**Subject: five-axis bench robot with a soldering head**

Hello,

We supply machine builders who make small electronics cells. They want wired parts and connectors soldered inside the cell, and have no room for a full-size robot. We need a five-axis bench robot arm with a soldering head, about 150 a year. We aim to pay €11,000 each, without the controller.

The head feeds 1 mm flux-cored wire at 15 mm/s or more. The iron must solder straight down at bench level, up to 350 mm from the waist axis, turned whichever way the joint needs. Boards vary by ±1.5 mm in height. The tip may press with no more than 6 N over that range, and must survive 10 N if a program runs it too low. It should return to a point within ±0.05 mm.

Some customers will fit their own tools, so the tool flange must follow ISO 9409-1-31.5-4-M5 and carry 2.5 kg. They also need 6 bar air close to the wrist.

For our cycle times we need 240°/s at waist and elbow, 180°/s at the shoulder and 290°/s at both wrist axes. The waist must swing through 290° in all, and the tool 270° either way from its middle.

Our cells have four M6 threads on 194 × 232 mm, and a clear patch of 260 × 310 mm for the foot. One fitter has to lift the arm in, so 20 kg is the limit. Our cabinet gives 48 V DC for the main drives and lower DC voltages as you need them.

The arm works over open boards. It must not drip grease, the tip must be earthed, and nothing may drop when the power fails. After a power cut it should know its position without a homing run.

Regards,
Purchasing, cell equipment

**Design reasoning**

## What a joint at 350 mm asks of the arm

The iron's tip ends up 214 mm from the pitch axis and 47 mm off the roll axis. With the iron upright at bench level, the pitch axis is 214 mm high, which is 103 mm below a shoulder at 317 mm. In the worst turn of the iron, the wrist must stand 350 + 47 = 397 mm out. That is √(397² + 103²) = 410 mm from the shoulder.

I choose links of 248 and 203 mm, the second with a 15 mm offset. They stretch to 451 mm at the wrist and 523 mm at the flange.

The worst holding case is the stretched arm, level, with 25 N at the flange. I estimate the upper arm at 3.2 kg, the forearm at 1.9 kg and the wrist at 0.8 kg. The shoulder then holds 13.1 N·m of payload and about 15 N·m of arm, together 28 N·m.

An error of 0.05 mm at 523 mm is only 0.1 mrad at the shoulder. That rules out ordinary gear play.

## Choices that shape the arm

| Question | Chosen | Rejected, and why |
|---|---|---|
| Reducers | Strain wave, without backlash | Planetary: 3 arcmin of play is 0.46 mm at 523 mm |
| Motors | Frameless sets in our own housings | Housed servos with brakes are usually over 100 mm long; the forearm is 90 mm wide, and our small motor takes 78 mm from face to encoder board |
| Shoulder | Fork with a bearing on each side | One-sided joint: needs a costly moment bearing, and the harness has to get past the reducer |
| Waist drive | Hollow unit, motor beside it on a belt | Motor in line: blocks the cable bore |
| Main links | Sand castings | Milled from solid: the upper arm alone needs over 16 kg of billet. Die casting: the tools do not pay at 150 a year |

The shoulder bearings stand 82 mm apart. At the waist's 70 N·m peak each sees about 70 / 0.082 = 850 N. The smaller one is rated at 6.1 kN.

## Five drives from four motor sets

| Axis | Holding torque, N·m | Motor, N·m | Total ratio | Rated / peak, N·m | Speed |
|---|---|---|---|---|---|
| Waist | none | 0.5 | 100 | 25 / 70 | 270°/s |
| Shoulder | 28 | 0.5 | 100 | 35 / 98 | 202°/s |
| Elbow | 11 | 0.2 | 100 | 14 / 39 | 270°/s |
| Pitch | 2 | 0.1 | 100 | 7 / 19 | 324°/s |
| Roll | depends on tool | 0.06 | 100 | 4 / 12 | 324°/s |

From shoulder to roll, rated torque is motor torque × 100 × 0.7. The reducers are rated at 67, 24, 7.8 and 5.4 N·m.

The waist differs. The seals of its hollow shaft drag with about 0.41 N·m. Driven directly, the motor would have 0.09 N·m left, or 4 N·m after the 50:1 unit. A 28 to 56 tooth belt doubles the torque first: (0.5 × 2 × 0.97 − 0.41) × 50 × 0.9 = 25 N·m.

Waist and shoulder share one motor design. Elbow and pitch share housing, shaft, shield and brake, and differ only in stator and rotor. This serves the price.

The brakes give 1 N·m at waist and shoulder and 0.5 N·m at elbow and pitch. Times 100, that is 100 and 50 N·m before losses, well above the holding torques. The roll has no brake, which keeps the flange 72 mm from the pitch axis. But an offset tool could then swing down in a power cut, so the arm must not be released until the roll has a brake that holds such a tool; the model still lacks this brake. To hold the roll's rated 4 N·m, it needs 4 / 100 = 0.04 N·m at the motor. Its place has to be worked out, since the encoder board sits only 3 mm behind the motor's shaft, and with it the flange's new distance from the pitch axis. The brake's weight and length load the elbow too, so a full load's centre must then stand closer to the flange than the 100 mm in the check below.

## Joints that carry load, grease and cables

In each fork, the bearing beside the reducer locates the link. The other slides on a hollow stub, where a wave spring preloads the pair. The harness enters through these stubs, with bores of 42, 32 and 20 mm from shoulder to pitch. At the waist it runs through a plastic tube with a 17 mm bore.

Lip seals, O-rings and sealed bearings keep grease inside. Friction shims let the screws at the flexsplines carry the peaks.

The harness is tied on both sides of waist, shoulder and elbow, and clipped at the forearm's nose before it enters the wrist. The iron's and feeder's lines run outside the wrist in glass-fibre sleeves, with one loop for roll and one for pitch. Air reaches a small manifold under the forearm with three plugged outlets.

## An iron that follows the board

The iron sits in a sleeve that slides 4 mm against a spring of 2.4 to 4.8 N. Iron and sleeve weigh about 50 g, so the tip presses with at most 5.3 N before friction. Screws in the sleeve's slot stop it at both ends, and take the rest of a 10 N push. The nozzle doesn't float yet: it aims 0.9 mm from the tip's end, so with more travel the wire misses the tip. It must move with the iron, and its weight joins the sum.

A 10 mm knurled wheel turns at 240°/s and feeds π × 10 × 240/360 = 21 mm/s. A 14 N spring on a lever presses the roller on the wire with 14 × 8.5 / 9.5 = 12.5 N.

## Materials and processes at 150 a year

| Pieces | Material | Process and what it asks |
|---|---|---|
| Base plate, column, turret, upper arm, forearm | A356 | Sand cast: general walls from 4 mm, openings for cores; seats machined |
| Wrist and roll housings, most head parts | 6061-T6 | Milled: inside corners to a cutter's radius |
| Motor housings, shoulder sleeve | 6061-T6 | Turned: related seats in one chucking |
| Bearing carriers, stubs | 7075-T6 | Turned: thin rings that need the strength |
| Motor shafts, tool flange, iron sleeve | Stainless 303 | Turned |
| Shields of the braked motors, input shafts, pilot rings | C45 | Turned |
| Shoulder covers | PA12 | Sintered from powder: no mould |
| Elbow and forearm covers | 6061-T6 | Milled from flat bar |
| Turret lid, bottom cover and arm hatch; connector panel and battery lid | 5052; DC01 | Laser cut; the DC01 pieces also bent |

Reducers, motor sets, brakes, bearings, belts, seals, sockets and the iron cartridge are bought.

## Building it and getting back in

Each braked motor is built as a unit. The waist drive goes into the column on its plate, and the turret is screwed to its output. The upper arm is set between the cheeks, the shoulder motor goes in from outside, and the left stub slides in last. At elbow and wrist the stub goes in first, then reducer, motor and belt. The harness is threaded before the covers close.

In service, iron and nozzle come off as one aimed unit on two screws and two dowels. The driven pulleys at elbow and pitch have no flanges, so a slackened belt slides off. The backup cell sits behind its own lid.

## Check against the brief

| Target | Verdict |
|---|---|
| Wire at 15 mm/s | Met: 21 mm/s |
| 350 mm out, iron turned any way | Met: √(451² − 103²) − 47 = 392 mm, with the shoulder at 103° of its 105° |
| ±1.5 mm board height, 6 N | Force met by calculation: 4 mm of travel, 5.3 N; friction to be tested. Wire feed missed until the nozzle floats |
| 10 N on the tip | To be tested |
| ±0.05 mm | Missed at the iron's tip: its sleeve's play gives ±0.03 × 90 / 27 = ±0.1 mm; it needs a closer fit and a longer guide. The arm itself is to be tested |
| 2.5 kg, ISO flange | To be worked out with the roll's brake; without it, met by estimate with the load's centre at the flange: 28 of 35 N·m at the shoulder, 11 of 13.6 at the elbow after the belt's loss. At 100 mm ahead, the elbow's 13.5 N·m isn't shown to hold: the links must be weighed first |
| Joint speeds | Set to 270, 202, 270, 324 and 324°/s; the motor sets must still be shown to reach up to 5,400 rpm under load |
| Waist 290°, tool ±270° | Met: 320° and ±310° |
| Bench threads, foot | Met: 194 × 232 mm; foot 235 × 275 mm |
| 20 kg | Met by estimate: 17 kg |
| 48 V supply | Met: waist, shoulder and elbow; wrist, brakes and iron take 24 V, the feed motor 12 V, the encoders 5 V |
| 6 bar air | To be tested for leaks; three outlets under the forearm |
| No grease drips | To be tested |
| Earthed tip | Met: own earth wire |
| Nothing drops | Missed at the roll: unbraked, it may turn under an offset tool; met at the other four joints; to be tested with the roll's brake fitted |
| No homing run | Met while the backup cell lasts; after that, the origin marks are needed. The cell's life is still to be worked out |
| €11,000 | Not costed; castings, shared motor parts and sintered covers serve it |

These weak spots remain:

- With five axes, the iron leans only in the arm's own upright plane.
- The shoulder stops at −95° and +105°, since the turret's top limits its swing, and the elbow at −60° and +136°.
- Beyond about ±310° of roll, the tool lines may bend too tightly, so the roll's limit, still ±360° in the model, must be cut to that.
- The small reel holds 7 g of solder, only about 1 m of wire, or a minute's feed at 15 mm/s; the buyer must say whether a cell needs a larger reel.

design.py (build123d, millimetres) builds the pieces and their assembly, and ends with product, the parts list, where each made piece names the folder of its shop programs. Its other words: bodies: what moves as one, the first standing still; joins: how the copies of a body hold; joints: a tree, each at 0 in the pose drawn; holds_by: the pair that keeps a setting, or hand, or load; stops: copies that meet at the end of a range; couples: gears, screws, belts and cables; springs: their two ends; cables: drawn only; order: each copy with the way it comes from, and how far; show: about six seconds of the product at work; stands: false if it is held, hung or bolted down; mounted: what a wall, door or bench holds; yearly: how many are made in a year; spec: the ratings, loads, sizes and flows of such a product; drives: what moves each axis; tools: tool points with their payload; harnesses: wires and cables with their ends, holds and runs, cut to length. Part 1 of 5:

FILE: design.py
"""Five-axis bench robot with a soldering head: waist, shoulder, elbow, wrist pitch and tool roll."""
import functools
import math
from collections import defaultdict
from types import SimpleNamespace as Sizes

from build123d import *


X, Y, Z = Vector(1, 0, 0), Vector(0, 1, 0), Vector(0, 0, 1)
PITCH = {2: 0.4, 2.5: 0.45, 3: 0.5, 4: 0.7, 5: 0.8, 6: 1}  # ISO metric coarse
CLEAR = {2: 2.4, 2.5: 2.9, 3: 3.4, 4: 4.5, 5: 5.5, 6: 6.6}  # ISO 273 medium
SINK = {2: 4.5, 2.5: 5.6, 3: 6.7}  # ISO 10642 heads
TIGHT, FIRM = 0.01, 0.02  # interference of small and of large bearings: shafts k5, seats N7
SLIP = 0.04  # play of a pilot, off the shaft; also the bond line of stators and rotors
SNUG, END_PLAY = 0.02, 0.2  # a journal or pilot (g6) slides into its bearing, hub or bore; one bearing locates a small shaft, and the other stands clear of its shoulder
NIP = 0.15  # a clamping ring stands this far off its seat, so that it bears on the narrowest bearing of the tolerance
SHIM = 0.15  # diamond friction shims let the flexsplines' screws carry twice the peak torque
LEAD = 0.3  # lead-in chamfer


def polar(r, angle, centre=(0, 0)):
    return centre[0] + r * math.cos(math.radians(angle)), centre[1] + r * math.sin(math.radians(angle))


def circle_of(d, count, start=0, centre=(0, 0)):
    return [polar(d / 2, start + 360 * k / count, centre) for k in range(count)]


def corners(a, b, centre=(0, 0)):
    return [(centre[0] + i * a, centre[1] + j * b) for i, j in ((1, 1), (-1, 1), (-1, -1), (1, -1))]


def at_x(x, spots):
    return [Vector(x, y, z) for y, z in spots]


def at_y(y, spots):
    return [Vector(x, y, z) for x, z in spots]


def at_z(z, spots):
    return [Vector(x, y, z) for x, y in spots]


def drilled(d, points, out, depth, through=True, kind="drill", bore=None, sink=0):
    """A row of like holes. points: their mouths; out: the way out of them; bore: (diameter, depth) of a counterbore; sink: a countersink's diameter."""
    return Sizes(d=d, points=points, out=Vector(out), depth=depth, through=through, kind=kind, bore=bore, sink=sink)


def passing(m, points, out, depth, **more):
    return drilled(CLEAR[m], points, out, depth, **more)


def tapped(m, points, out, depth, through=False):
    return drilled(m, points, out, depth, through, "tap")


def reamed(d, points, out, depth, through=False):
    return drilled(d, points, out, depth, through, "ream")


def pin_seats(d, points, out, depth, through=False):
    """Reamed under size, so that an m6 pin is tight at both ends of its tolerance."""
    return reamed(d - FIRM, points, out, depth, through)


def origin_mark(point, out):
    """The pair finds the motor's turn, and the encoder the rest."""
    return drilled(1.5, [Vector(point)], out, 1, False)


def side_mark(x, r, angle, centre=(0, 0)):
    return origin_mark((x, *polar(r, angle, centre)), (0, *polar(1, angle)))


def pilot_drill(row):
    """Diameter and full depth of the drill that opens a row of holes."""
    if row.kind == "tap":
        return round(row.d - PITCH[row.d], 2), row.depth + 2 * PITCH[row.d]
    return (round(row.d - 0.2, 1), row.depth + 0.8) if row.kind == "ream" else (row.d, row.depth)


# ---- Axes. The right side is +x, the front -y.
SHOULDER_Z, UPPER_LENGTH, FORE_LENGTH, FORE_OFFSET, FLANGE_Z = 317, 248, 203, 15, 72
UPPER_SLOPE, DOG_LEG, FORE_SLOPE = 33, 11.5, 38  # wedge above level; elbow ahead of the wedge's middle; forearm above level
SHOULDER_POSE = UPPER_SLOPE + DOG_LEG - 90  # from upright, forward positive
ELBOW_POSE, PITCH_POSE = 180 - FORE_SLOPE - UPPER_SLOPE - DOG_LEG, 90  # from the stretched arm
WAIST_RANGE, PITCH_RANGE, ROLL_RANGE = 160, 120, 360
SHOULDER_RANGE, ELBOW_RANGE = (-95, 105), (-60, 136)  # the turret's top and the forearm's heel set these
RATIO, WAIST_RATIO = 100, 50  # the waist's belt halves the speed first, since the seals of its hollow shaft drag

# ---- Bought drive parts
CUP_25 = Sizes(od=85, w=10, pcd=75, n=12, m=4, drop=21.8, pd=63.5, boss=40, boss_t=5.3, bore=20, bpcd=30, bn=8, hub=25, hub_l=5.2, shaft=11, dish=0)
CUP_17 = Sizes(od=60, w=6.5, pcd=54, n=12, m=3, drop=21.4, pd=43.2, boss=27.2, boss_t=3.6, bore=11, bpcd=19, bn=6, hub=18.8, hub_l=4.6, shaft=8, dish=0)
CUP_14 = Sizes(od=50, w=6, pcd=44, n=6, m=3, drop=18.5, pd=35.6, boss=23, boss_t=3, bore=11, bpcd=17, bn=6, hub=14.6, hub_l=4, shaft=6, dish=3)
SHORT_14 = Sizes(od=50, w=4.5, pcd=44, n=6, m=3, drop=6.5, pd=35.6, boss=23, boss_t=2, bore=11, bpcd=17, bn=6, hub=8, hub_l=1.5, shaft=6, dish=0)
UNIT = Sizes(od=95, flange=8, pcd=84, n=12, body=74, depth=25.5, out_z=19, low=-31.5, bore=21, shaft=26, out_d=62, out_pcd=46, in_d=34, in_pcd=27.5)
WAIST_UNIT = "strain wave reducer, hollow unit 20 of the high-torque series, 50 to 1, 33 N m, peak 73, bore 21"
STATOR_60 = Sizes(od=60, stack=10, ends=4.5, gap_d=43, gap=0.6, bore=33, rim=1.8, slots=18, poles=20, over=2, tail=46)
STATOR_40_LONG = Sizes(od=40, stack=16, ends=3.6, gap_d=25.5, gap=0.4, bore=17, rim=1.5, slots=12, poles=14, over=2, tail=0)
STATOR_40 = Sizes(od=40, stack=8, ends=3.6, gap_d=25.5, gap=0.4, bore=17, rim=1.5, slots=12, poles=14, over=2, tail=0)
STATOR_36 = Sizes(od=36, stack=6, ends=3, gap_d=23.5, gap=0.4, bore=17, rim=1.5, slots=12, poles=14, over=0.8, tail=0)
BRAKE_56 = Sizes(od=56, length=29, pcd=48, disc=5, plate=3, bore=8, hub=14, hub_l=10)
BRAKE_46 = Sizes(od=46, length=25, pcd=40, disc=4, plate=2.5, bore=6, hub=10.5, hub_l=8)
BEARINGS = {  # bore, outside, width, grams, name as sold
    "684": (4, 9, 4, 1, "BEARING 684"), "686": (6, 13, 5, 3, "BEARING 686"), "6800": (10, 19, 5, 5, "BEARING 6800"),
    "6901": (12, 24, 6, 11, "BEARING 6901"), "6805": (25, 37, 7, 22, "BEARING 6805"),
    "MR126": (6, 12, 4, 2, "miniature ball bearing MR126 2RS, 6 x 12 x 4"),
    "6708": (40, 50, 6, 23, "thin section bearing 40 x 50 x 6, radial, sealed"),
    "6808": (40, 52, 7, 32, "thin section bearing 40 x 52 x 7, radial, 3.4 kN"),
    "6810": (50, 65, 7, 52, "thin section bearing 50 x 65 x 7, radial, 6.1 kN"),
    "6814": (70, 90, 10, 135, "thin section bearing 70 x 90 x 10, radial, sealed"),
    "RB2508": (25, 41, 8, 50, "crossed roller bearing RB2508 UU, bore 25, outside 41, sealed")}
BELT_PITCH, BELT_BACK, BELT_LAND, BELT_TOOTH = 3, 0.8, 0.38, 1.15  # HTD 3M
WAIST_BELT = Sizes(driven=56, driver=28, teeth=75, centres=47.61, width=9)
ELBOW_BELT = Sizes(driven=18, driver=18, teeth=67, centres=73.5, width=6)
PITCH_BELT = Sizes(driven=18, driver=18, teeth=63, centres=67.5, width=6)
PULLEY_W, PULLEY_OUT = 7.4, 9  # small pulley: width, middle ahead of the motor's face
INPUT_SEAL = (6, 10, 2)  # bore, outside, width
WAIST_PULLEY_OUT, WAIST_PULLEY_W = 11.6, 12
O_RING_SEAT = 0.8  # depth for a 1 mm cord
TENSION = 0.75  # slide of a motor each way, to tighten its belt

# ---- Motors: z runs from the front face to the encoder
LARGE = Sizes(name="Large", od=66, stack_z=20, front="6901", front_z=8.5, rear="6800", rear_z=37, brake_z=44, brake=BRAKE_56, lock_z=40.5, brake_screw=35)
SMALL = Sizes(name="Small", od=46, stack_z=12, front="686", front_z=1.5, rear="686", rear_z=33, brake_z=46, brake=BRAKE_46, lock_z=36, brake_screw=30)
LARGE_FLANGE_D, LARGE_FLANGE_Z, LARGE_END, LARGE_NOSE = 84, 58, 61, -2
CARRIER_FLANGE, CARRIER_H, MAGNET_OUT = 2, 5.5, 2.7
BOARD_T, ENCODER_L, ENCODER_W, ENCODER_CORNER, ENCODER_PLUG = 1.6, 30, 20, 4, (0, -4.2)
ENCODER_SCREWS = [(12.2, 0), (-12.2, 0)]
LOCK_ANGLES, BRAKE_START, LEAD_ANGLE = (30, 150, 270), 90, 240
LARGE_HOUSING = [(22, 0, 0.5), (LARGE.od - SLIP, 0, 1), (LARGE.od - SLIP, LARGE_FLANGE_Z), (LARGE_FLANGE_D, LARGE_FLANGE_Z, LEAD), (LARGE_FLANGE_D, LARGE_END, LEAD),
                 (61, LARGE_END, 0.5), (61, LARGE.rear_z), (STATOR_60.od + SLIP, LARGE.rear_z), (STATOR_60.od + SLIP, LARGE.stack_z), (57.6, LARGE.stack_z), (57.6, 14.5),
                 (24 - TIGHT, 14.5, LEAD), (24 - TIGHT, LARGE.front_z), (20, LARGE.front_z), (20, 7.3), (22, 7.3)]
SMALL_HOUSING = [(10.5, 0, LEAD), (SMALL.od, 0, 0.5), (SMALL.od, 40, LEAD), (STATOR_40.od + SLIP, 40, 0.5), (STATOR_40.od + SLIP, SMALL.stack_z), (38, SMALL.stack_z), (38, 7),
                 (13 - TIGHT, 7, LEAD), (13 - TIGHT, SMALL.front_z), (10.5, SMALL.front_z)]
LARGE_SHIELD = [(19 - TIGHT, LARGE.rear_z, LEAD), (61 - SLIP, LARGE.rear_z, 0.2), (61 - SLIP, LARGE.brake_z, LEAD), (16, LARGE.brake_z, LEAD), (16, 42), (19 - TIGHT, 42)]
SMALL_SHIELD = [(13 - TIGHT, SMALL.rear_z, LEAD), (40, SMALL.rear_z, LEAD), (40, 40), (SMALL.od, 40, LEAD), (SMALL.od, SMALL.brake_z, LEAD), (11, SMALL.brake_z, LEAD), (11, 38), (13 - TIGHT, 38)]
LARGE_TAIL, SMALL_TAIL = (m.brake_z + m.brake.length + MAGNET_OUT for m in (LARGE, SMALL))
LARGE_TIP = LARGE_NOSE - 15
LARGE_SHAFT = [(0, LARGE_TIP), (11 - SNUG, LARGE_TIP, LEAD), (11 - SNUG, LARGE_NOSE), (12 + TIGHT, LARGE_NOSE, 0.2), (12 + TIGHT, 14.5), (15, 14.5), (15, 16), (35, 16, LEAD), (35, 18), (STATOR_60.bore - SLIP, 18),
               (STATOR_60.bore - SLIP, 32, 0.5), (12.5, 32), (12.5, LARGE.rear_z - END_PLAY), (10 - SNUG, LARGE.rear_z - END_PLAY), (10 - SNUG, LARGE.brake_z - 0.5, LEAD),
               (8 - SNUG, LARGE.brake_z - 0.5), (8 - SNUG, LARGE_TAIL, LEAD), (0, LARGE_TAIL)]
SMALL_TIP = -PULLEY_OUT - PULLEY_W / 2
SMALL_SHAFT = [(0, SMALL_TIP), (6 - SNUG, SMALL_TIP, LEAD), (6 - SNUG, 6.5), (8, 6.5), (8, 8.5), (19, 8.5, LEAD), (19, 10), (STATOR_40.bore - SLIP, 10), (STATOR_40.bore - SLIP, 30, 0.5),
               (8, 30), (8, SMALL.rear_z - END_PLAY), (6 - SNUG, SMALL.rear_z - END_PLAY), (6 - SNUG, SMALL_TAIL, LEAD), (0, SMALL_TAIL)]
NOSE_KEY = Sizes(w=4, length=10, z=LARGE_NOSE - 7.5, floor=3)  # DIN 6885 A; floor: the keyway's, from the axis
LARGE_KEY = Sizes(w=2, length=6, z=LARGE.brake_z + 5, floor=2.8)
SMALL_KEY = Sizes(w=2, length=6, z=SMALL.brake_z + 4, floor=1.8)


def key_at(key, z):
    return Sizes(**{**vars(key), "z": z})


PULLEY_KEY = key_at(SMALL_KEY, -PULLEY_OUT)
MAGNET_D, MAGNET_T = 4, 2
LARGE_PCD, SMALL_PCD = 44, 30
LARGE_FACE, SMALL_FACE = circle_of(LARGE_PCD, 4, 45), circle_of(SMALL_PCD, 3, 30)


def radial(r, z, angle):
    return [Vector(*polar(r, angle), z)], Vector(*polar(1, angle), 0)


def magnet_seat(z, out):
    return drilled(MAGNET_D + 0.05, at_z(z, [(0, 0)]), out, MAGNET_T, False, "flat")


LARGE_HOUSING_HOLES = [*[passing(2.5, *radial(LARGE.od / 2 - 0.2, LARGE.lock_z, a), 2.3, sink=SINK[2.5]) for a in LOCK_ANGLES],
                       tapped(4, at_z(0, LARGE_FACE), -Z, 8.5), passing(4, at_z(LARGE_END, circle_of(CUP_25.pcd, CUP_25.n)), Z, 3)]
SMALL_LEAD_Z = 30.5
SMALL_HOUSING_HOLES = [*[passing(2.5, *radial(SMALL.od / 2 - 0.2, SMALL.lock_z, a), 2.8, sink=SINK[2.5]) for a in LOCK_ANGLES],
                       tapped(3, at_z(0, SMALL_FACE), -Z, 7, True), drilled(4.5, *radial(SMALL.od / 2, SMALL_LEAD_Z, 180), 3)]
LARGE_SHIELD_HOLES = [*[tapped(2.5, *radial(30.5, LARGE.lock_z, a), 4.5) for a in LOCK_ANGLES], tapped(3, at_z(LARGE.brake_z, circle_of(BRAKE_56.pcd, 3, BRAKE_START)), Z, 7, True)]
SMALL_SHIELD_HOLES = [*[tapped(2.5, *radial(20, SMALL.lock_z, a), 4.5) for a in LOCK_ANGLES], tapped(3, at_z(SMALL.brake_z, circle_of(BRAKE_46.pcd, 3, BRAKE_START)), Z, 3.8)]


def encoder_carrier(brake):
    profile = [(18, 0, LEAD), (brake.od, 0, LEAD), (brake.od, CARRIER_FLANGE, LEAD), (30, CARRIER_FLANGE), (30, CARRIER_H, LEAD), (18, CARRIER_H, LEAD)]
    return profile, [passing(3, at_z(CARRIER_FLANGE, circle_of(brake.pcd, 3, BRAKE_START)), Z, CARRIER_FLANGE), tapped(2, at_z(CARRIER_H, ENCODER_SCREWS), Z, CARRIER_H, True)]


LARGE_ENCODER_CARRIER, LARGE_ENCODER_CARRIER_HOLES = encoder_carrier(BRAKE_56)
SMALL_ENCODER_CARRIER, SMALL_ENCODER_CARRIER_HOLES = encoder_carrier(BRAKE_46)

# ---- Base
PLATE_W, PLATE_L, PLATE_Y, PLATE_R, PLATE_EDGE, PLATE_H, PLATE_DECK = 230, 270, 19, 28, 13, 16, 6
PLATE_STEP, PAD_OUT, PAD_GAP_X, PAD_GAP_Y, PLATE_OPENING, POCKET_DRAFT = 3, 2.5, 164, 200, 176, 2
ANCHORS, ANCHOR_HEAD = corners(97, 116, (0, 18)), PLATE_H + 2 * 1.6
COLUMN_D, COLUMN_WALL, COLLAR_D, COLLAR_Z, SEAM_Z, SEAM = 200, 4.5, 210, 34, 196.8, 1.5
COLUMN_FOOT_BORE, COLUMN_TOP_BORE, COLUMN_SEAT_D = 180, 168, 192
COLUMN_SCREWS, COLUMN_DOWELS, DECK_SCREWS = circle_of(195, 8, 22.5), circle_of(195, 2), circle_of(179, 8, 22.5)
UNIT_Z, DECK_T = 180, 6
DECK_Z = UNIT_Z - DECK_T
BOX_W, BOX_T, BOX_FRONT, BOX_STEP, BOX_BACK = 100, 1.5, 90, 116, 129
BOX_FOOT, BOX_FLOOR, BOX_EAVE, BOX_NECK, BOX_TOP = 18, 24, 106, 119, 148
PORT_Y, PORT_LOW, PORT_HIGH, PORT_WALL = BOX_STEP - BOX_T, 28, BOX_TOP - BOX_T - 2, 8  # the column's rear port
BOX_KNOB, BOX_SCREW, LID_SCREWS = (107, 121), (96, 46), [(44, 134), (-44, 134)]
BASE_POST, EARTH_POINTS = (10, 12), [(-25, 12), (36, 12)]  # the supply's earth, and the iron's
BOTTOM_D, BOTTOM_Z, BOTTOM_SCREWS = 180, 3.5, [(x, BASE_POST[1]) for x in (-75, 75)]  # the cover that closes the base from below
BASE_PLATE_HOLES = [passing(6, at_z(0, ANCHORS), -Z, PLATE_H), passing(6, at_z(0, COLUMN_SCREWS), -Z, PLATE_H, bore=(11, 6.5)), reamed(6, at_z(0, COLUMN_DOWELS), -Z, PLATE_H, True),
                    tapped(4, at_z(PLATE_H, [BASE_POST, *EARTH_POINTS]), Z, 9), tapped(3, at_z(BOTTOM_Z, BOTTOM_SCREWS), -Z, 6)]
COLUMN_HOLES = [tapped(6, at_z(PLATE_H, COLUMN_SCREWS), -Z, 12), drilled(6.1, at_z(PLATE_H, COLUMN_DOWELS), -Z, 9, False), tapped(5, at_z(DECK_Z, DECK_SCREWS), Z, 10, True),
                tapped(2.5, at_x(COLUMN_D / 2, [(0, 190)]), X, 4, True), tapped(3, at_y(PORT_Y, LID_SCREWS), Y, 6),
                *[tapped(m, at_x(s * (BOX_W / 2 - BOX_T), [spot]), X * s, PORT_WALL, True) for s in (1, -1) for m, spot in ((4, BOX_KNOB), (3, BOX_SCREW))]]
POWER_SOCKET, SIGNAL_SOCKET, TOOL_SOCKET, AIR_INLET = (-23, 52), (9, 57), (32, 57), (20, 38)
BASE_BOARD_L, BASE_BOARD_W, BASE_BOARD_CORNER, BASE_BOARD_Z, BASE_BOARD_OFF = 76, 62, 2, 105, 25
BASE_BOARD_SCREWS, CELL_Z = corners(34, 11, (0, -16)), 121  # the cell faces the battery lid

# ---- Waist
WAIST_MOTOR_Y, WAIST_POST_L, WAIST_MOTOR_PLATE_T = -WAIST_BELT.centres, 40, 3
WAIST_MOTOR_Z = DECK_Z - WAIST_POST_L - WAIST_MOTOR_PLATE_T
WAIST_POSTS = [(44, -30), (-44, -30), (-42, -64), (42, -64)]
STOP_R, STOP_PIN_D, STOP_PIN_L, STOP_PIN_IN = 76, 16, 40, 25
STOP_BLOCK, STOP_SCREWS = ((-6, 6), (49, 86), (UNIT_Z, UNIT_Z + 16)), [(0, 55), (0, 77)]
STOP_PAD = ((0, 8), (62, 84), (UNIT_Z, UNIT_Z + 16))  # met 3 degrees past the range; it gives about 4.5 under the 17 J of a run at full speed
STOP_BLOCK_HOLES = [tapped(6, at_z(UNIT_Z, STOP_SCREWS), -Z, 16, True)]
WAIST_PLATE = [(UNIT.body, DECK_Z, LEAD), (COLUMN_SEAT_D - 0.1, DECK_Z, 0.5), (COLUMN_SEAT_D - 0.1, UNIT_Z, LEAD), (UNIT.body, UNIT_Z, 0.5)]
WAIST_PLATE_HOLES = [passing(5, at_z(UNIT_Z, DECK_SCREWS), Z, DECK_T), tapped(3, at_z(UNIT_Z, circle_of(UNIT.pcd, UNIT.n)), Z, DECK_T, True), passing(4, at_z(UNIT_Z, WAIST_POSTS), Z, DECK_T),
                     passing(6, at_z(UNIT_Z, STOP_SCREWS), Z, DECK_T)]
TURRET_Z, OUTPUT_Z, TURRET_FLOOR, TURRET_PAD = SEAM_Z + SEAM, UNIT_Z + UNIT.out_z, 203.5, 207.5
TURRET_SEAT, TURRET_SEAT_D = TURRET_PAD - 1.5, 54.5  # spot face in the cast pad, for the reducer's screws
CABLE_TUBE = [(17, 130, LEAD), (19.5, 130, LEAD), (19.5, TURRET_SEAT - 4), (28 - 0.1, TURRET_SEAT - 4, 0.5), (28 - 0.1, TURRET_SEAT), (38, TURRET_SEAT, LEAD), (38, TURRET_SEAT + 2, LEAD), (17, TURRET_SEAT + 2, 3)]
TUBE_SCREWS = circle_of(33.5, 2, 67.5)
CABLE_TUBE_HOLES = [passing(2, at_z(TURRET_SEAT + 2, TUBE_SCREWS), Z, 2)]

# ---- Turret and shoulder
TURRET_TOP = [(-101, 239), (-83, 241), (-38, 262.5), (-33, 256.5), (101, 234)]  # y, z
TURRET_WALL, TURRET_FLAT = 4.5, 80
CHEEK_IN, CHEEK_OUT, CHEEK_STEP, CHEEK_PAD = 83, 88, 91, 82
CHEEK_R, CHEEK_LOW_R, CHEEK_DROP = 52, 34, 61
CHEEK_RIM, CHEEK_WEB, RIM_BORE, RIM_GATE = 106, 96, LARGE_FLANGE_D + 1, 36  # inside the cover a rim runs round each cheek's seat, and down to the turret as a stout channel
TURRET_RIBS, TURRET_RIB = corners(70, 33), (60, 6)  # they carry that channel on toward the reducer
COVER_OUT, COVER_ROUND, COVER_WALL, COVER_SKIRT, COVER_SEAT = 126, 14, 2.5, 3.5, 3.8
COVER_PADS, COVER_PAD_L, COVER_PAD_W, COVER_PAD_H = (25, -71), 19, 8, 1.5
COVER_SCREWS = [(s * 5.5, z) for z in COVER_PADS for s in (1, -1)]
STRAP_X, STRAP_T, STRAP_POSTS = 116, 2.5, [(13, -49), (-13, -49)]
TAB_X, TAB_W, TAB_TOP, TAB_LOW, TAB_FRONT = 99.5, 15, -23, -44, -48.5
TAB_SCREWS = [(4, -40), (-4, -40)]
WINDOW_D, WINDOW_Z = 20, 236.5
DECK_SLOPE = math.degrees(math.atan2(TURRET_TOP[4][1] - TURRET_TOP[3][1], TURRET_TOP[4][0] - TURRET_TOP[3][0]))
TURRET_LID = Pos(0, *TURRET_TOP[3]) * Rot(DECK_SLOPE, 0, 0) * Pos(0, 57.5, 0)  # its screws lie behind the drum, and it slides out to the rear
TURRET_LID_L, TURRET_LID_W, TURRET_LID_SCREWS, TURRET_OPENING, LID_T = 92, 112, corners(40, 11, (0, 35)), (70, 100, 22), 1.5
DECK_BUFFER = (54, 40)  # beside the lid, on the reducer's side: the arm's back meets it a degree past its range, with the hatch 2 mm off the lid's screws
SHOULDER_AXIS = (0, SHOULDER_Z)
STUB_SCREWS = circle_of(CUP_25.pcd, 6)
CHEEK_CLIP, CLIPS = (0, 268), {"Large": (9, 12), "Medium": (8, 5.4), "Small": (2.5, 3.2)}  # harness clips: bore and height of its middle
TURRET_POSTS, TURRET_POST_Z = [(-54, 9.5), (54, 8)], 216  # bosses of the harness posts


def moved(place, points):
    return [(place * Pos(p)).position for p in points]


def turned(place, way):
    return (place * Pos(way)).position - place.position


def flank(z, inset=0.0):
    """y of the shoulder cover's front flank, or of a face inset from it, z above the shoulder axis."""
    lean = math.asin((CHEEK_R - CHEEK_LOW_R) / CHEEK_DROP)
    return -(CHEEK_R - inset + z * math.sin(lean)) / math.cos(lean)


TURRET_HOLES = [passing(4, at_z(TURRET_SEAT, circle_of(UNIT.out_pcd, 8)), Z, TURRET_SEAT - OUTPUT_Z), tapped(2, at_z(TURRET_SEAT, TUBE_SCREWS), Z, 4.8),
                pin_seats(STOP_PIN_D, at_z(TURRET_Z, [(0, -STOP_R)]), -Z, STOP_PIN_IN, True), passing(4, at_x(CHEEK_OUT, circle_of(CUP_25.pcd, CUP_25.n, 0, SHOULDER_AXIS)), X, CHEEK_OUT - CHEEK_PAD),
                tapped(4, at_x(-CHEEK_OUT, [(y, SHOULDER_Z + z) for y, z in STUB_SCREWS]), -X, CHEEK_OUT - CHEEK_PAD, True),
                *[tapped(4, at_x(s * CHEEK_WEB, [(y, SHOULDER_Z + z) for y, z in STRAP_POSTS]), X * s, 8.5) for s in (1, -1)],
                tapped(2.5, at_x(COLUMN_D / 2, [(0, 203)]), X, 4.8), tapped(2.5, at_z(239.4, [(0, -93)]), Z, 5, True),
                tapped(3, moved(TURRET_LID, at_z(0, TURRET_LID_SCREWS)), turned(TURRET_LID, Z), TURRET_WALL, True),
                tapped(4, at_z(TURRET_Z, TURRET_POSTS), -Z, TURRET_POST_Z - TURRET_Z, True), reamed(3, at_x(-CHEEK_WEB, [CHEEK_CLIP]), -X, 4),
                tapped(5, moved(TURRET_LID, at_z(0, [DECK_BUFFER])), turned(TURRET_LID, Z), 5, True), side_mark(-(CHEEK_IN + CHEEK_OUT) / 2, CHEEK_R, UPPER_SLOPE, SHOULDER_AXIS),
                tapped(2, [Vector(s * TAB_X + x, flank(z, COVER_SEAT), SHOULDER_Z + z) for s in (1, -1) for x, z in TAB_SCREWS], -Y, 6)]
TAB_HOLES = [drilled(2.4, at_y(TAB_FRONT, TAB_SCREWS), -Y, 7.5, bore=(4.5, 1.5))]
SHOULDER_MOTOR_X = CHEEK_OUT - LARGE_FLANGE_Z
SHOULDER_SEAT = SHOULDER_MOTOR_X + LARGE_NOSE - CUP_25.w
SHOULDER_BOSS, SHOULDER_BEARING_X, SHOULDER_SPIGOT = SHOULDER_SEAT - CUP_25.drop, -1, -1.2
SHOULDER_WEB, SPLINE_TOP = SHOULDER_BOSS - SHIM, SHOULDER_SEAT + CUP_25.w
SHOULDER_PILOT = SHOULDER_SEAT - 6  # the sleeve's one bore centres both the circular spline and the bearing's carrier
SHOULDER_SLEEVE = [(CUP_25.od, SHOULDER_PILOT, 0.5), (89, SHOULDER_PILOT, LEAD), (89, 34, 1), (84, 34), (84, CHEEK_PAD, 0.5), (LARGE.od, CHEEK_PAD, 0.5), (LARGE.od, SPLINE_TOP + O_RING_SEAT),
                   (69, SPLINE_TOP + O_RING_SEAT), (69, SPLINE_TOP), (CUP_25.od, SPLINE_TOP)]
SLEEVE_GROOVE = Sizes(d=LARGE.od + 2 * O_RING_SEAT, z=SHOULDER_MOTOR_X + 4, w=1.4)  # its O-ring seals the motor's pilot against the reducer's grease
SHOULDER_SLEEVE_HOLES = [passing(4, at_z(z, circle_of(CUP_25.pcd, CUP_25.n)), way, (CHEEK_PAD - SPLINE_TOP) / 2) for z, way in ((CHEEK_PAD, Z), (SPLINE_TOP, -Z))]
SHOULDER_CARRIER = [(65, SHOULDER_BEARING_X, LEAD), (70 - SNUG, SHOULDER_BEARING_X, 0.5), (70 - SNUG, 9), (75, 9), (75, 10), (CUP_25.od - SNUG, 10, LEAD), (CUP_25.od - SNUG, SHOULDER_SEAT, LEAD),
                    (65, SHOULDER_SEAT, LEAD)]
SHOULDER_CARRIER_HOLES = [tapped(4, at_z(SHOULDER_SEAT, circle_of(CUP_25.pcd, CUP_25.n)), Z, 9, True)]
DRUM_END = 81.5
# In each fork the bearing beside the reducer locates the link. The other floats on its stub, where a wave spring preloads the pair: bore, outside, working height
SHOULDER_SPRING, ELBOW_SPRING, PITCH_SPRING = (50.2, 54.4, CHEEK_IN - DRUM_END), (40.2, 43.6, 1.5), (25.2, 27.8, 1.5)
SHOULDER_STUB = [(42, DRUM_END - 7, 1.5), (50 - SNUG, DRUM_END - 7, 0.5), (50 - SNUG, CHEEK_IN), (LARGE.od - SLIP, CHEEK_IN, 0.5), (LARGE.od - SLIP, CHEEK_OUT),
                 (LARGE_FLANGE_D, CHEEK_OUT, LEAD), (LARGE_FLANGE_D, CHEEK_STEP, LEAD), (42, CHEEK_STEP, 4)]
SHOULDER_STUB_HOLES = [passing(4, at_z(CHEEK_STEP, STUB_SCREWS), Z, 3)]

# ---- Upper arm: y runs along the wedge from the shoulder axis, z toward its front face
DRUM_R, DRUM_BOSS_R, WEDGE_ANGLE, WEDGE_L, WEDGE_END_R = 54, 47.5, 5, 215, 18
WEDGE_HALF, WEDGE_TAPER, WEDGE_EDGE, ARM_WALL = 75.5, 0.12, 6, 4
ELBOW_AXIS = polar(UPPER_LENGTH, DOG_LEG)
EAR_ANGLE, EAR_R, EAR_UP, EAR_LOW_R, EAR_BOSS_R, EAR_RING_R = 39, 33.5, 14, 27, 26, 32.5  # the elbow cheeks
EAR_RING, EAR_IN, EAR_OUT, EAR_COVER, EAR_LEFT_COVER, EAR_CHANNEL = 55, 62, 73, 83, 78, 65.5
EAR = Pos(*ELBOW_AXIS) * Rot(0, 0, EAR_ANGLE)  # in a side view: along the cheek and across it, from the elbow axis
EAR_CAP_SCREWS, EAR_RIM_SCREWS, EAR_LOW_SCREWS = [polar(26, 45), polar(26, -75)], [(35, 0), (-32, -18), (-25, 22)], [(-81, -13), (-74, 18)]
EAR_PADS, EAR_PAD, EAR_PAD_SCREWS = [Pos(x, y) * Rot(0, 0, a) for x, y, a in ((22, -0.5, 74), (-59.5, 20.5, 4), (-68, -14, 0))], (13, 6, 1), [(3.75, 0), (-3.75, 0)]  # small plates on the right cover
EAR_PLUGS = [(p.X, p.Y) for pad in EAR_PADS for p in moved(pad, at_z(0, EAR_PAD_SCREWS))]
ELBOW_MOTOR_X, ELBOW_PLATE_SCREWS = 68, [(-43, 18), (-43, -18), (-41, 0)]
ELBOW_STUB_SCREWS, ELBOW_STUB_D = circle_of(52, 4, 30)[:2] + [polar(26, -30), polar(26, -120)], 44
ARM_HATCH = Rot(WEDGE_ANGLE, 0, 0) * Pos(0, 100, -DRUM_R) * Rot(0, 180, 0)  # on the back
HATCH_W, HATCH_L, HATCH_RIM = 80, 104, 10
HATCH_SCREWS = corners(35.5, 42) + [(35.5, 0), (-35.5, 0)]
ARM_POSTS = [Vector(-20, 68, 37), Vector(-14, 130, 32)]  # bosses of the harness posts
EAR_CLIP = (-44, 2)


def on_ear(spots):
    return [tuple((EAR * Pos(*s)).position)[:2] for s in spots]


ELBOW_MOTOR = on_ear([(-ELBOW_BELT.centres, 0)])[0]
ELBOW_SEAT, HUB_END, ELBOW_WEB, ELBOW_CAP_BEARING = EAR_RING + 2, 49, 24, 65
ELBOW_TOP, ELBOW_BOSS = ELBOW_SEAT + CUP_17.w, ELBOW_SEAT - CUP_17.drop
ELBOW_SPIGOT, ELBOW_PULLEY = ELBOW_BOSS + CUP_17.boss_t, ELBOW_MOTOR_X + PULLEY_OUT
ELBOW_SCREWS = circle_of(CUP_17.pcd, CUP_17.n)
ELBOW_PILOT_D, PILOT_DEPTH = 48, 2.6  # a ring goes in through the cheek, and centres the bearing's carrier on the circular spline's seat
ELBOW_KEYS = [key_at(LARGE_KEY, ELBOW_SEAT + 2.5), key_at(SMALL_KEY, ELBOW_PULLEY)]  # wave generator, pulley
GENERATOR_SCREWS = (120, 240)
LEAD_NOTCH, LEAD_NOTCH_D = on_ear([(24 - ELBOW_BELT.centres, 0)])[0], 7  # the elbow motor's leads pass its bore here


def pilot_ring(bore, outside, face, seat):
    return [(bore, face - PILOT_DEPTH), (outside - SNUG, face - PILOT_DEPTH, LEAD), (outside - SNUG, seat - 0.1), (bore, seat - 0.1)]


ELBOW_PILOT = pilot_ring(45, ELBOW_PILOT_D, EAR_RING, ELBOW_SEAT)
UPPER_ARM_HOLES = [tapped(4, at_x(SHOULDER_WEB, circle_of(CUP_25.bpcd, CUP_25.bn)), X, 8), passing(3, at_x(ELBOW_SEAT, on_ear(ELBOW_SCREWS)), X, 2),
                   tapped(3, at_x(EAR_OUT, on_ear(EAR_RIM_SCREWS)), X, 5), tapped(3, at_x(ELBOW_MOTOR_X, on_ear(ELBOW_PLATE_SCREWS)), X, ELBOW_MOTOR_X - EAR_IN, True),
                   tapped(3, at_x(-EAR_OUT, on_ear(EAR_RIM_SCREWS + EAR_LOW_SCREWS)), -X, 6), tapped(3, at_x(-EAR_IN, on_ear(ELBOW_STUB_SCREWS)), -X, EAR_IN - EAR_RING, True),
                   reamed(3, at_x(-EAR_CHANNEL, on_ear([EAR_CLIP])), -X, EAR_CHANNEL - EAR_IN, True),
                   tapped(3, moved(ARM_HATCH, at_z(0, HATCH_SCREWS)), turned(ARM_HATCH, Z), ARM_WALL, True), tapped(4, ARM_POSTS, -Z, 7.6),
                   side_mark(3 - DRUM_END, DRUM_BOSS_R, 0), side_mark(-EAR_RING - 3, EAR_RING_R, -FORE_SLOPE - UPPER_SLOPE, ELBOW_AXIS)]
ELBOW_CARRIER = [(32, 24.5, LEAD), (40 - SNUG, 24.5, 0.5), (40 - SNUG, 31.5), (43.5, 31.5), (43.5, 32.2), (49, 32.2, LEAD), (49, HUB_END + 0.5), (64, HUB_END + 0.5, LEAD), (64, EAR_RING, LEAD),
                 (ELBOW_PILOT_D, EAR_RING, LEAD), (ELBOW_PILOT_D, EAR_RING - PILOT_DEPTH), (45, EAR_RING - PILOT_DEPTH), (45, 34.5), (28, 34.5), (28, 28.8), (32, 28.8)]
ELBOW_CARRIER_HOLES = [tapped(3, at_z(EAR_RING, ELBOW_SCREWS), Z, 5.5, True)]
ELBOW_HUB = [(0, ELBOW_WEB - 4), (11 - SLIP, ELBOW_WEB - 4, 0.5), (11 - SLIP, ELBOW_WEB + SHIM), (25, ELBOW_WEB + SHIM, LEAD), (25, ELBOW_BOSS - SHIM, 0.6), (CUP_17.bore - SNUG, ELBOW_BOSS - SHIM),
             (CUP_17.bore - SNUG, ELBOW_SPIGOT, 0.2), (9 - TIGHT, ELBOW_SPIGOT, 0.2), (9 - TIGHT, ELBOW_SPIGOT - 4), (7, ELBOW_SPIGOT - 4), (7, ELBOW_SPIGOT - 6), (0, ELBOW_SPIGOT - 6)]
ELBOW_HUB_HOLES = [passing(3, at_z(ELBOW_BOSS - SHIM, circle_of(CUP_17.bpcd, CUP_17.bn)), Z, ELBOW_BOSS - ELBOW_WEB - 2 * SHIM)]
ELBOW_CAP = [(48, ELBOW_TOP), (CUP_17.od - SLIP, ELBOW_TOP, LEAD), (CUP_17.od - SLIP, EAR_OUT, LEAD), (INPUT_SEAL[1], EAR_OUT, LEAD), (INPUT_SEAL[1], 70), (13 - TIGHT, 70),
             (13 - TIGHT, ELBOW_TOP + O_RING_SEAT, LEAD), (48, ELBOW_TOP + O_RING_SEAT)]
ELBOW_CAP_HOLES = [passing(3, at_z(EAR_OUT, ELBOW_SCREWS), Z, EAR_OUT - ELBOW_TOP), tapped(3, at_z(EAR_OUT, EAR_CAP_SCREWS), Z, 5)]
ELBOW_INPUT_SHAFT = [(0, ELBOW_SPIGOT - 4), (4 - SNUG, ELBOW_SPIGOT - 4, LEAD), (4 - SNUG, ELBOW_SPIGOT + END_PLAY), (5.5, ELBOW_SPIGOT + END_PLAY), (5.5, 44), (8 - SNUG, 44, LEAD), (8 - SNUG, ELBOW_TOP),
                     (10, ELBOW_TOP), (10, 64.4), (8, 64.4), (8, 65), (6 - SNUG, 65), (6 - SNUG, ELBOW_PULLEY + PULLEY_W / 2, LEAD), (0, ELBOW_PULLEY + PULLEY_W / 2)]
ELBOW_STUB_BORE, STUB_ROUND = 32, 3  # the harness turns into a stub over a rounded edge
ELBOW_STUB = [(ELBOW_STUB_BORE, -EAR_CHANNEL), (40, -EAR_CHANNEL), (40, -EAR_OUT, LEAD), (59.5, -EAR_OUT, LEAD), (59.5, -EAR_IN, LEAD), (ELBOW_STUB_D - SLIP, -EAR_IN),
              (ELBOW_STUB_D - SLIP, -HUB_END - ELBOW_SPRING[2], LEAD), (40 - SNUG, -HUB_END - ELBOW_SPRING[2]), (40 - SNUG, 7 - HUB_END, 0.5), (ELBOW_STUB_BORE, 7 - HUB_END, 1.5)]
ELBOW_STUB_HOLES = [passing(3, at_z(-EAR_OUT, ELBOW_STUB_SCREWS), -Z, EAR_OUT - EAR_IN), tapped(3, at_z(-EAR_OUT, EAR_CAP_SCREWS), -Z, 6)]
ELBOW_COLLAR = [(ELBOW_STUB_D, -EAR_RING, LEAD), (64, -EAR_RING, LEAD), (64, -HUB_END - 0.5, LEAD), (ELBOW_STUB_D, -HUB_END - 0.5, LEAD)]
EAR_CHANNEL_W, THIN_WALL, THIN_ROUND = 24, 1.5, 3

# ---- Forearm: -y runs from the elbow axis to the wrist, z is up
FORE_HALF, NOSE_R, FORE_EDGE, HUB_R, HEEL, HEEL_R = 45, 33, 2, 31, (-22, 44), 5
WRIST_AXIS = (-FORE_LENGTH, FORE_OFFSET)
FORE_STEP, FORE_LAND_R, FORE_LAND_EDGE = 42.5, 30, 1.5  # each side is a raised land
FORK_IN, FORE_COVER, FORE_COVER_R, FORE_COVER_L, FORE_HATCH_L = 30.5, 52, 27.5, 87, 152
THROAT = 28.6  # the throat's faces stand this far from the wrist axis, so that the wrist clears them at each end of its range
THROAT_GAP, FORK_MILLED, FORK_CAST = 3, 25, 32  # what stays as cast keeps well off the wrist: the throat's back, and the cheeks behind their milled faces
NOSE_CAP_SCREWS, NOSE_MID_SCREWS = circle_of(40, 3, 180), [(40.5, 17.5), (40.5, -17.5)]  # from the wrist axis
NOSE_END_SCREWS, NOSE_FAR_SCREWS = [(79, 18), (79, -18)], [(145, 18), (145, -18)]
PITCH_SEAT, PITCH_MOTOR_X, BELT_FLOOR, NOSE_STUB_X, NOSE_CHANNEL, NOSE_CHANNEL_W = FORK_IN + 2, 37, 40.5, 36, 39, 16
PITCH_TOP, PITCH_BOSS, PITCH_PULLEY = PITCH_SEAT + CUP_14.w, PITCH_SEAT - CUP_14.drop, PITCH_MOTOR_X + PULLEY_OUT
PITCH_WEB, PITCH_SPIGOT, PITCH_CAP_BOSS = PITCH_BOSS - SHIM, PITCH_BOSS + CUP_14.boss_t, 35.9
PITCH_PILOT_D, PITCH_CAP_TOP = 39, 42
PITCH_PILOT = pilot_ring(37, PITCH_PILOT_D, FORK_IN, PITCH_SEAT)
PITCH_KEYS = [key_at(SMALL_KEY, PITCH_SEAT - 0.7), key_at(SMALL_KEY, PITCH_PULLEY)]  # wave generator, pulley
PITCH_SCREWS, PITCH_STUB_SCREWS, PITCH_STUB_D = circle_of(CUP_14.pcd, CUP_14.n, 30), [polar(20, a) for a in (90, 145, 215, 270)], 28
NOSE_CLIPS, FORE_POST = [(33, -2.8), (33, 2.8)], Vector(-8, -58, 40)  # holds of the harness
BUFFER_ANGLE, BUFFER_X = 228, 7
BUFFER_HEAD, ELBOW_BUFFER_HEAD = (7, 1), (10, 3)  # height and chamfer; the elbow's cone lands on the upper arm's round end 2 degrees past the range
GLANDS, LINE_CLIP = [(-20, -76), (-32, -84)], (37.5, -160)  # x, y on the forearm's top
MANIFOLD_Y, MANIFOLD_L, MANIFOLD_X, MANIFOLD_STEP, MANIFOLD_H, MANIFOLD_FOOT = -102, 54, (-19, 21), -7, 6.5, 2.5
MANIFOLD_SCREWS, MANIFOLD_ROW = [(-12.5, k * 10.5 + 2) for k in (-1, 0, 1)], [(16, k * 7.5 - 2) for k in range(-2, 3)]
MANIFOLD_PORTS, GALLERY_SCREWS = MANIFOLD_ROW[1:-1], MANIFOLD_ROW[::4]  # three plugged outlets for a user's air, between two screws that draw the seal tight
AIR_PORT, GALLERY_R, GALLERY_DEPTH, GALLERY_SEAL_R = MANIFOLD_PORTS[-1], 2.2, 2.5, 3
UNDERSIDE, TOPSIDE = FORE_OFFSET - NOSE_R, FORE_OFFSET + NOSE_R


def on_nose(spots):
    return [(WRIST_AXIS[0] + y, WRIST_AXIS[1] + z) for y, z in spots]


PITCH_MOTOR = on_nose([(PITCH_BELT.centres, 0)])[0]
PITCH_MOTOR_SCREWS = circle_of(SMALL_PCD, 3, 60, PITCH_MOTOR)  # none lies under the belt
FOREARM_HOLES = [tapped(3, at_x(ELBOW_WEB, circle_of(CUP_17.bpcd, CUP_17.bn)), X, 7, True), reamed(11, at_x(ELBOW_WEB, [(0, 0)]), X, 7, True),
                 passing(3, at_x(PITCH_SEAT, on_nose(PITCH_SCREWS)), X, 2), tapped(2, at_x(FORE_HALF, on_nose(NOSE_MID_SCREWS + NOSE_END_SCREWS)), X, 3.7),
                 tapped(2, at_x(-FORE_HALF, on_nose(NOSE_MID_SCREWS)), -X, 3.7), tapped(2, at_x(-FORE_HALF, on_nose(NOSE_FAR_SCREWS)), -X, ARM_WALL, True),
                 tapped(3, at_x(-NOSE_STUB_X, on_nose(PITCH_STUB_SCREWS)), -X, NOSE_STUB_X - FORK_IN, True), reamed(3, at_x(-NOSE_CHANNEL, on_nose(NOSE_CLIPS)), -X, 4),
                 tapped(5, at_x(BUFFER_X, [polar(HUB_R, BUFFER_ANGLE)]), Vector(0, *polar(1, BUFFER_ANGLE)), 5, True),
                 tapped(6, at_z(TOPSIDE, GLANDS), Z, ARM_WALL, True), tapped(3, at_z(TOPSIDE, [LINE_CLIP]), Z, 6), tapped(4, [Vector(FORE_POST.X, FORE_POST.Y, TOPSIDE)], Z, TOPSIDE - FORE_POST.Z, True),
                 tapped(2, at_z(UNDERSIDE, [(x, MANIFOLD_Y + y) for x, y in MANIFOLD_SCREWS + GALLERY_SCREWS]), -Z, ARM_WALL, True),
                 tapped(5, at_z(UNDERSIDE, [(AIR_PORT[0], MANIFOLD_Y + AIR_PORT[1])]), -Z, ARM_WALL, True),
                 side_mark(3 - HUB_END, HUB_R, 0), origin_mark((-FORK_IN - 3, WRIST_AXIS[0], TOPSIDE), Z)]
MANIFOLD_HOLES = [passing(2, at_z(-MANIFOLD_FOOT, MANIFOLD_SCREWS), -Z, MANIFOLD_FOOT, sink=SINK[2]), passing(2, at_z(-MANIFOLD_H, GALLERY_SCREWS), -Z, MANIFOLD_H, sink=SINK[2]),
                  tapped(3, at_z(-MANIFOLD_H, MANIFOLD_PORTS), -Z, MANIFOLD_H - GALLERY_DEPTH, True)]
PITCH_CARRIER = [(37, 19, LEAD), (40 - SNUG, 19, LEAD), (40 - SNUG, 25), (42.6, 25), (42.6, 25.6), (CUP_14.od, 25.6, LEAD), (CUP_14.od, FORK_IN, LEAD),
                 (PITCH_PILOT_D, FORK_IN, LEAD), (PITCH_PILOT_D, FORK_IN - PILOT_DEPTH), (37, FORK_IN - PILOT_DEPTH)]
PITCH_CARRIER_HOLES = [tapped(3, at_z(FORK_IN, PITCH_SCREWS), Z, 5.5, True)]
PITCH_CAP_HOLES = [passing(3, at_z(BELT_FLOOR, PITCH_SCREWS), Z, 2), tapped(2, at_z(FORE_HALF, NOSE_CAP_SCREWS), Z, 3.7)]
PITCH_INPUT_SHAFT = [(0, PITCH_SPIGOT - 4), (4 - SNUG, PITCH_SPIGOT - 4, LEAD), (4 - SNUG, PITCH_SPIGOT + END_PLAY), (6 - SNUG, PITCH_SPIGOT + END_PLAY, LEAD), (6 - SNUG, PITCH_TOP - CUP_14.dish),
                     (8, PITCH_TOP - CUP_14.dish), (8, PITCH_CAP_BOSS), (6 - SNUG, PITCH_CAP_BOSS), (6 - SNUG, PITCH_PULLEY + PULLEY_W / 2, LEAD), (0, PITCH_PULLEY + PULLEY_W / 2)]

# ---- Wrist: z is the roll axis, from the pitch axis toward the tool; y is forward
WRIST_HALF, WRIST_BOX, WRIST_FACE, ROLL_PLATE, ROLL_PLATE_HALF, ROLL_DRUM_D, ROLL_DRUM_END, ROLL_RING_END = 30, 27, 36, 41, 27.5, 54, 63, 66
PITCH_STUB_BORE = 20

PITCH_STUB = [(PITCH_STUB_BORE, -NOSE_CHANNEL), (27, -NOSE_CHANNEL), (27, -FORE_HALF, LEAD), (49.5, -FORE_HALF, LEAD), (49.5, -NOSE_STUB_X, LEAD), (PITCH_STUB_D - SLIP, -NOSE_STUB_X),
              (PITCH_STUB_D - SLIP, -WRIST_HALF - PITCH_SPRING[2], LEAD), (25 - SNUG, -WRIST_HALF - PITCH_SPRING[2]), (25 - SNUG, 7 - WRIST_HALF, 0.5), (PITCH_STUB_BORE, 7 - WRIST_HALF, 1)]
PITCH_STUB_HOLES = [passing(3, at_z(-FORE_HALF, PITCH_STUB_SCREWS), -Z, FORE_HALF - NOSE_STUB_X), tapped(2, at_z(-FORE_HALF, NOSE_CAP_SCREWS), -Z, 3.7)]
ROLL_BOARD_Z, ROLL_MAGNET_Z, ROLL_ROOM_Z, ROLL_STACK_Z, ROLL_BEARING_Z, ROLL_LEADS = 15, 19.4, 19.7, 23.5, 31.5, (-13.6, 5.5)
FLAT_AT, WRIST_POST = 2.5, Vector(-ROLL_DRUM_D / 2, 0, 52.3)  # the flat of the roll shaft, and the post that guides the tool lines
ROLL_SEAT = ROLL_PLATE + SHORT_14.w
ROLL_BOSS, ROLL_STEM = ROLL_SEAT + SHORT_14.drop, ROLL_DRUM_END - 8
ROLL_HUB, ROLL_DOWELS = ROLL_STEM + 2.5, circle_of(18, 2, 30)  # the clamp disc reaches into the bearing, and drives the flange by two dowels
ROLL_PLATE_SCREWS, ROLL_SCREWS, ROLL_RING_SCREWS = corners(26.5, 23.5), circle_of(SHORT_14.pcd, SHORT_14.n, 30), circle_of(47.4, 8, 22.5)
WRIST_HOUSING_HOLES = [tapped(3, at_x(PITCH_WEB, circle_of(CUP_14.bpcd, CUP_14.bn)), X, 5.7), tapped(3, at_z(WRIST_FACE, ROLL_SCREWS), Z, 5.3), tapped(2.5, at_z(WRIST_FACE, ROLL_PLATE_SCREWS), Z, 6),
                       tapped(2, at_z(ROLL_BOARD_Z, [(y, x) for x, y in ENCODER_SCREWS]), Z, 4.2), drilled(4, at_z(ROLL_ROOM_Z, [ROLL_LEADS]), Z, 5.5),
                       origin_mark((3 - WRIST_HALF, 0, -NOSE_R), -Z)]
ROLL_SHIELD = [(12 - TIGHT, ROLL_BEARING_Z, LEAD), (16, ROLL_BEARING_Z, LEAD), (16, 34), (STATOR_36.od, 34, LEAD), (STATOR_36.od, WRIST_FACE), (SHORT_14.od - SLIP, WRIST_FACE, LEAD), (SHORT_14.od - SLIP, ROLL_PLATE, LEAD),
               (39, ROLL_PLATE), (39, ROLL_PLATE - O_RING_SEAT), (10, ROLL_PLATE - O_RING_SEAT), (10, ROLL_BEARING_Z + 8), (12 - TIGHT, ROLL_BEARING_Z + 8)]
ROLL_SHIELD_HOLES = [passing(3, at_z(ROLL_PLATE, ROLL_SCREWS), Z, 5)]
ROLL_SHAFT = [(0, ROLL_MAGNET_Z), (8, ROLL_MAGNET_Z, LEAD), (8, 22.5), (STATOR_36.bore - SLIP, 22.5, LEAD), (STATOR_36.bore - SLIP, 30.3), (19, 30.3), (19, 31.1), (7.6, 31.1), (7.6, ROLL_BEARING_Z),
              (6 - SNUG, ROLL_BEARING_Z), (6 - SNUG, ROLL_SEAT - 0.2, LEAD), (0, ROLL_SEAT - 0.2)]
ROLL_SHAFT_HOLES = [magnet_seat(ROLL_MAGNET_Z, -Z), tapped(3, at_z(ROLL_SEAT - 0.2, [(0, 0)]), Z, 6.2)]
ROLL_HOUSING_HOLES = [passing(2.5, at_z(ROLL_PLATE, ROLL_PLATE_SCREWS), Z, 5), tapped(2, at_z(ROLL_DRUM_END - NIP, ROLL_RING_SCREWS), Z, 5.8), tapped(3, [WRIST_POST], -X, 5.8)]
ROLL_RING = [(37.5, ROLL_DRUM_END), (ROLL_DRUM_D, ROLL_DRUM_END, LEAD), (ROLL_DRUM_D, ROLL_RING_END, 0.6), (40.6, ROLL_RING_END, LEAD), (40.6, ROLL_DRUM_END + 2.1), (37.5, ROLL_DRUM_END + 2.1)]
ROLL_RING_HOLES = [passing(2, at_z(ROLL_RING_END, ROLL_RING_SCREWS), Z, ROLL_RING_END - ROLL_DRUM_END, sink=SINK[2]), origin_mark((-24.5, 0, ROLL_RING_END), Z)]
FLANGE_D, FLANGE_T, FLANGE_SCREWS, FLANGE_DOWEL = 40, 6.5, circle_of(31.5, 4, 45), [(0, 15.75)]  # ISO 9409-1-31.5-4-M5
TOOL_FLANGE = [(0, ROLL_BOSS - 2), (SHORT_14.bore - SNUG, ROLL_BOSS - 2, LEAD), (SHORT_14.bore - SNUG, ROLL_HUB + NIP), (25 + TIGHT, ROLL_HUB + NIP, LEAD), (25 + TIGHT, ROLL_DRUM_END), (28.5, ROLL_DRUM_END), (28.5, FLANGE_Z - FLANGE_T),
               (FLANGE_D - 0.02, FLANGE_Z - FLANGE_T, LEAD), (FLANGE_D - 0.02, FLANGE_Z, 0.5), (20, FLANGE_Z, 0.5), (20, FLANGE_Z - 6), (0, FLANGE_Z - 6)]
TOOL_FLANGE_HOLES = [tapped(5, at_z(FLANGE_Z, FLANGE_SCREWS), Z, FLANGE_Z - ROLL_DRUM_END, True), reamed(5, at_z(FLANGE_Z, FLANGE_DOWEL), Z, FLANGE_Z - ROLL_DRUM_END, True),
                     tapped(3, at_z(ROLL_HUB + NIP, circle_of(SHORT_14.bpcd, SHORT_14.bn)), -Z, 5.5), pin_seats(2.5, at_z(ROLL_HUB + NIP, ROLL_DOWELS), -Z, 4)]
DISC_PLAY = 0.2  # round the flange's spigot and in the bearing, so that the dowels alone locate the clamp disc
CLAMP_DISC = [(SHORT_14.bore + DISC_PLAY, ROLL_BOSS + SHIM, LEAD), (29, ROLL_BOSS + SHIM, LEAD), (29, ROLL_STEM), (25 - DISC_PLAY, ROLL_STEM), (25 - DISC_PLAY, ROLL_HUB, LEAD),
              (SHORT_14.bore + DISC_PLAY, ROLL_HUB, LEAD)]
CLAMP_DISC_HOLES = [passing(3, at_z(ROLL_HUB, circle_of(SHORT_14.bpcd, SHORT_14.bn)), Z, ROLL_HUB - ROLL_BOSS), reamed(2.5 + SNUG, at_z(ROLL_HUB, ROLL_DOWELS), Z, ROLL_HUB - ROLL_BOSS, True)]

# ---- Soldering head, in the wrist's frame; boxes are (x0, x1), (y0, y1), (z0, z1)
FEEDER, FEEDER_TAIL, FEEDER_BOSS_D = ((-12, 31), (-8, 23), (67, 88)), ((-12, 24), (-25, 0), (67, 88)), 45
FEEDER_EAR, HEAD_POST = ((-32, 0), (-20, -9)), Vector(-26, -20, 73)  # the ear takes a screw of the bracket, and the post that the tool lines are tied to
FEEDER_LID, FEEDER_LID_SCREWS = ((31, 36), (-8, 23), (74.2, 85)), [(11, 78), (19, 80)]
SOLDER_D, WHEEL_D, TYRE_D, PINCH = 1, 10, 6, 0.2  # the wire sinks this far into the roller's tyre
WIRE_X, WHEEL_Z, WHEEL_ROOM, WHEEL_SCREW_X, FEED_MOTOR_D, FEED_MOTOR_END, MOTOR_FLAT = 28, 79, 23, 25.5, 10, -21, 1
WIRE_Z = WHEEL_Z - (WHEEL_D + SOLDER_D) / 2
PINCH_Z = WIRE_Z - (SOLDER_D + TYRE_D) / 2 + PINCH
PINCH_LEVER, LEVER_PIVOT, LEVER_RANGE = ((31.05, 35.95), (-4, 24), (67, 73)), (9.5, 70), (-4.8, 5)  # it closes on wire from 0.5 mm, and a finger on its tail opens the nip
LEVER_SWEEP_D = 81  # the tail is cut to this circle about the roll axis, and passes the hose comb with the wrist fully bent
PINCH_SPRING, PINCH_SPRING_AT = Sizes(wire=0.5, outer=3, coils=7, free=9.4, fitted=7), Vector(33.5, 18, 70.5)  # 14 N
GUIDE_D, GUIDE_END_Y, GUIDE_SCREW = 2.5, 6.5, (WIRE_X, 17)  # the guide tube ends close to the nip, under a set screw
REEL, REEL_D, REEL_W, REEL_CORE, REEL_FLANGE, COIL_D, REEL_SLEEVE_L = (-16.5, 82), 15, 15.5, 7, 1.2, 13, 16  # the reel turns on a sleeve, which its screw clamps
FEED_CLAMP_SCREWS, FEED_CLAMP_T, THUMB_SCREW_L = [(19.5, 16), (15, 0)], 4, 10
BRACKET_HEAD, BRACKET_SCREWS = ((-24, -5), (-25, 27), (88, 97)), [(-8, 19.5), (-28, -14.5)]  # a straight key reaches both, and the iron comes off with its nozzle as one unit
BRACKET_EAR, BRACKET_DOWELS = ((FEEDER_EAR[0][0], -24), FEEDER_EAR[1], (88, 93)), [(-8, -21), (-17.5, 7)]
BRACKET_LEG, BRACKET_LEG_X = [(2, 97), (27, 97), (27, 112), (19, 133), (2, 133)], -11
LEG_SCREWS = [tapped(2, [Vector(-17.5, 27, 104.5)], Y, 5), tapped(2, [Vector(-17.5, 21, 127.75)], Vector(0, 21, 8).normalized(), 5)]
RODS, ROD_Y, ROD_L = [(-14.3, 129), (-20.7, 129), (-17.5, 116.5)], 10, 45
IRON_AT, IRON_HOLDER, IRON_SCREWS = (-18, -43.5), ((-26, -7), (-51, -30), (110, 137)), [(-43.5, z) for z in (114, 121, 128)]
# The iron floats: its sleeve slides in the holder against a spring of 2.4 to 4.8 N, and the holder's three screws stand in the sleeve's slot as key and stops.
IRON_D, SLEEVE_D, SLEEVE_END, IRON_FLOAT, IRON_SPRING = 9, 12, 152, 4, Sizes(wire=0.8, outer=14, coils=3, free=14, fitted=10)
SLEEVE_START, SLEEVE_HEAD = IRON_HOLDER[2][0], IRON_HOLDER[2][1] + IRON_SPRING.fitted
IRON_SLEEVE = [(0, SLEEVE_START), (SLEEVE_D - 0.03, SLEEVE_START, LEAD), (SLEEVE_D - 0.03, SLEEVE_HEAD), (15, SLEEVE_HEAD), (15, SLEEVE_END, LEAD), (0, SLEEVE_END)]
IRON_SLEEVE_HOLES = [reamed(IRON_D, at_z(SLEEVE_START, [(0, 0)]), -Z, SLEEVE_END - SLEEVE_START, True), tapped(2.5, *radial(7.5, (SLEEVE_HEAD + SLEEVE_END) / 2, 0), 3, True)]
CARRIAGE, POST_AT = ((-25, -3), (-26, -11), (124, 143)), (-8, -15)
SWIVEL, ARM_AT, ARM_Z, ARM_BEND, ARM_END = ((-14, -2), (-26, -10), (163, 174)), (-8, -21.5), 191, 6, -3
NOZZLE_CLAMP, NOZZLE_AT, NOZZLE_SLOPE = ((-22, -4), (-13, -4), (187, 200)), Vector(-18, -8.5, 194.5), 28
NOZZLE_WAY = Vector(0, *polar(1, 180 - NOZZLE_SLOPE))
NOZZLE_BACK, NOZZLE_END, IRON_END, TIP_END = -14, 31, 199, 214  # the wire meets the tip a millimetre from its end
TUBE_SLEEVE = [(0, -4), (4.4, -4, LEAD), (4.4, 6, LEAD), (0, 6)]  # bonded on the needle; the PTFE tube is screwed into its thread, which holds about 60 N
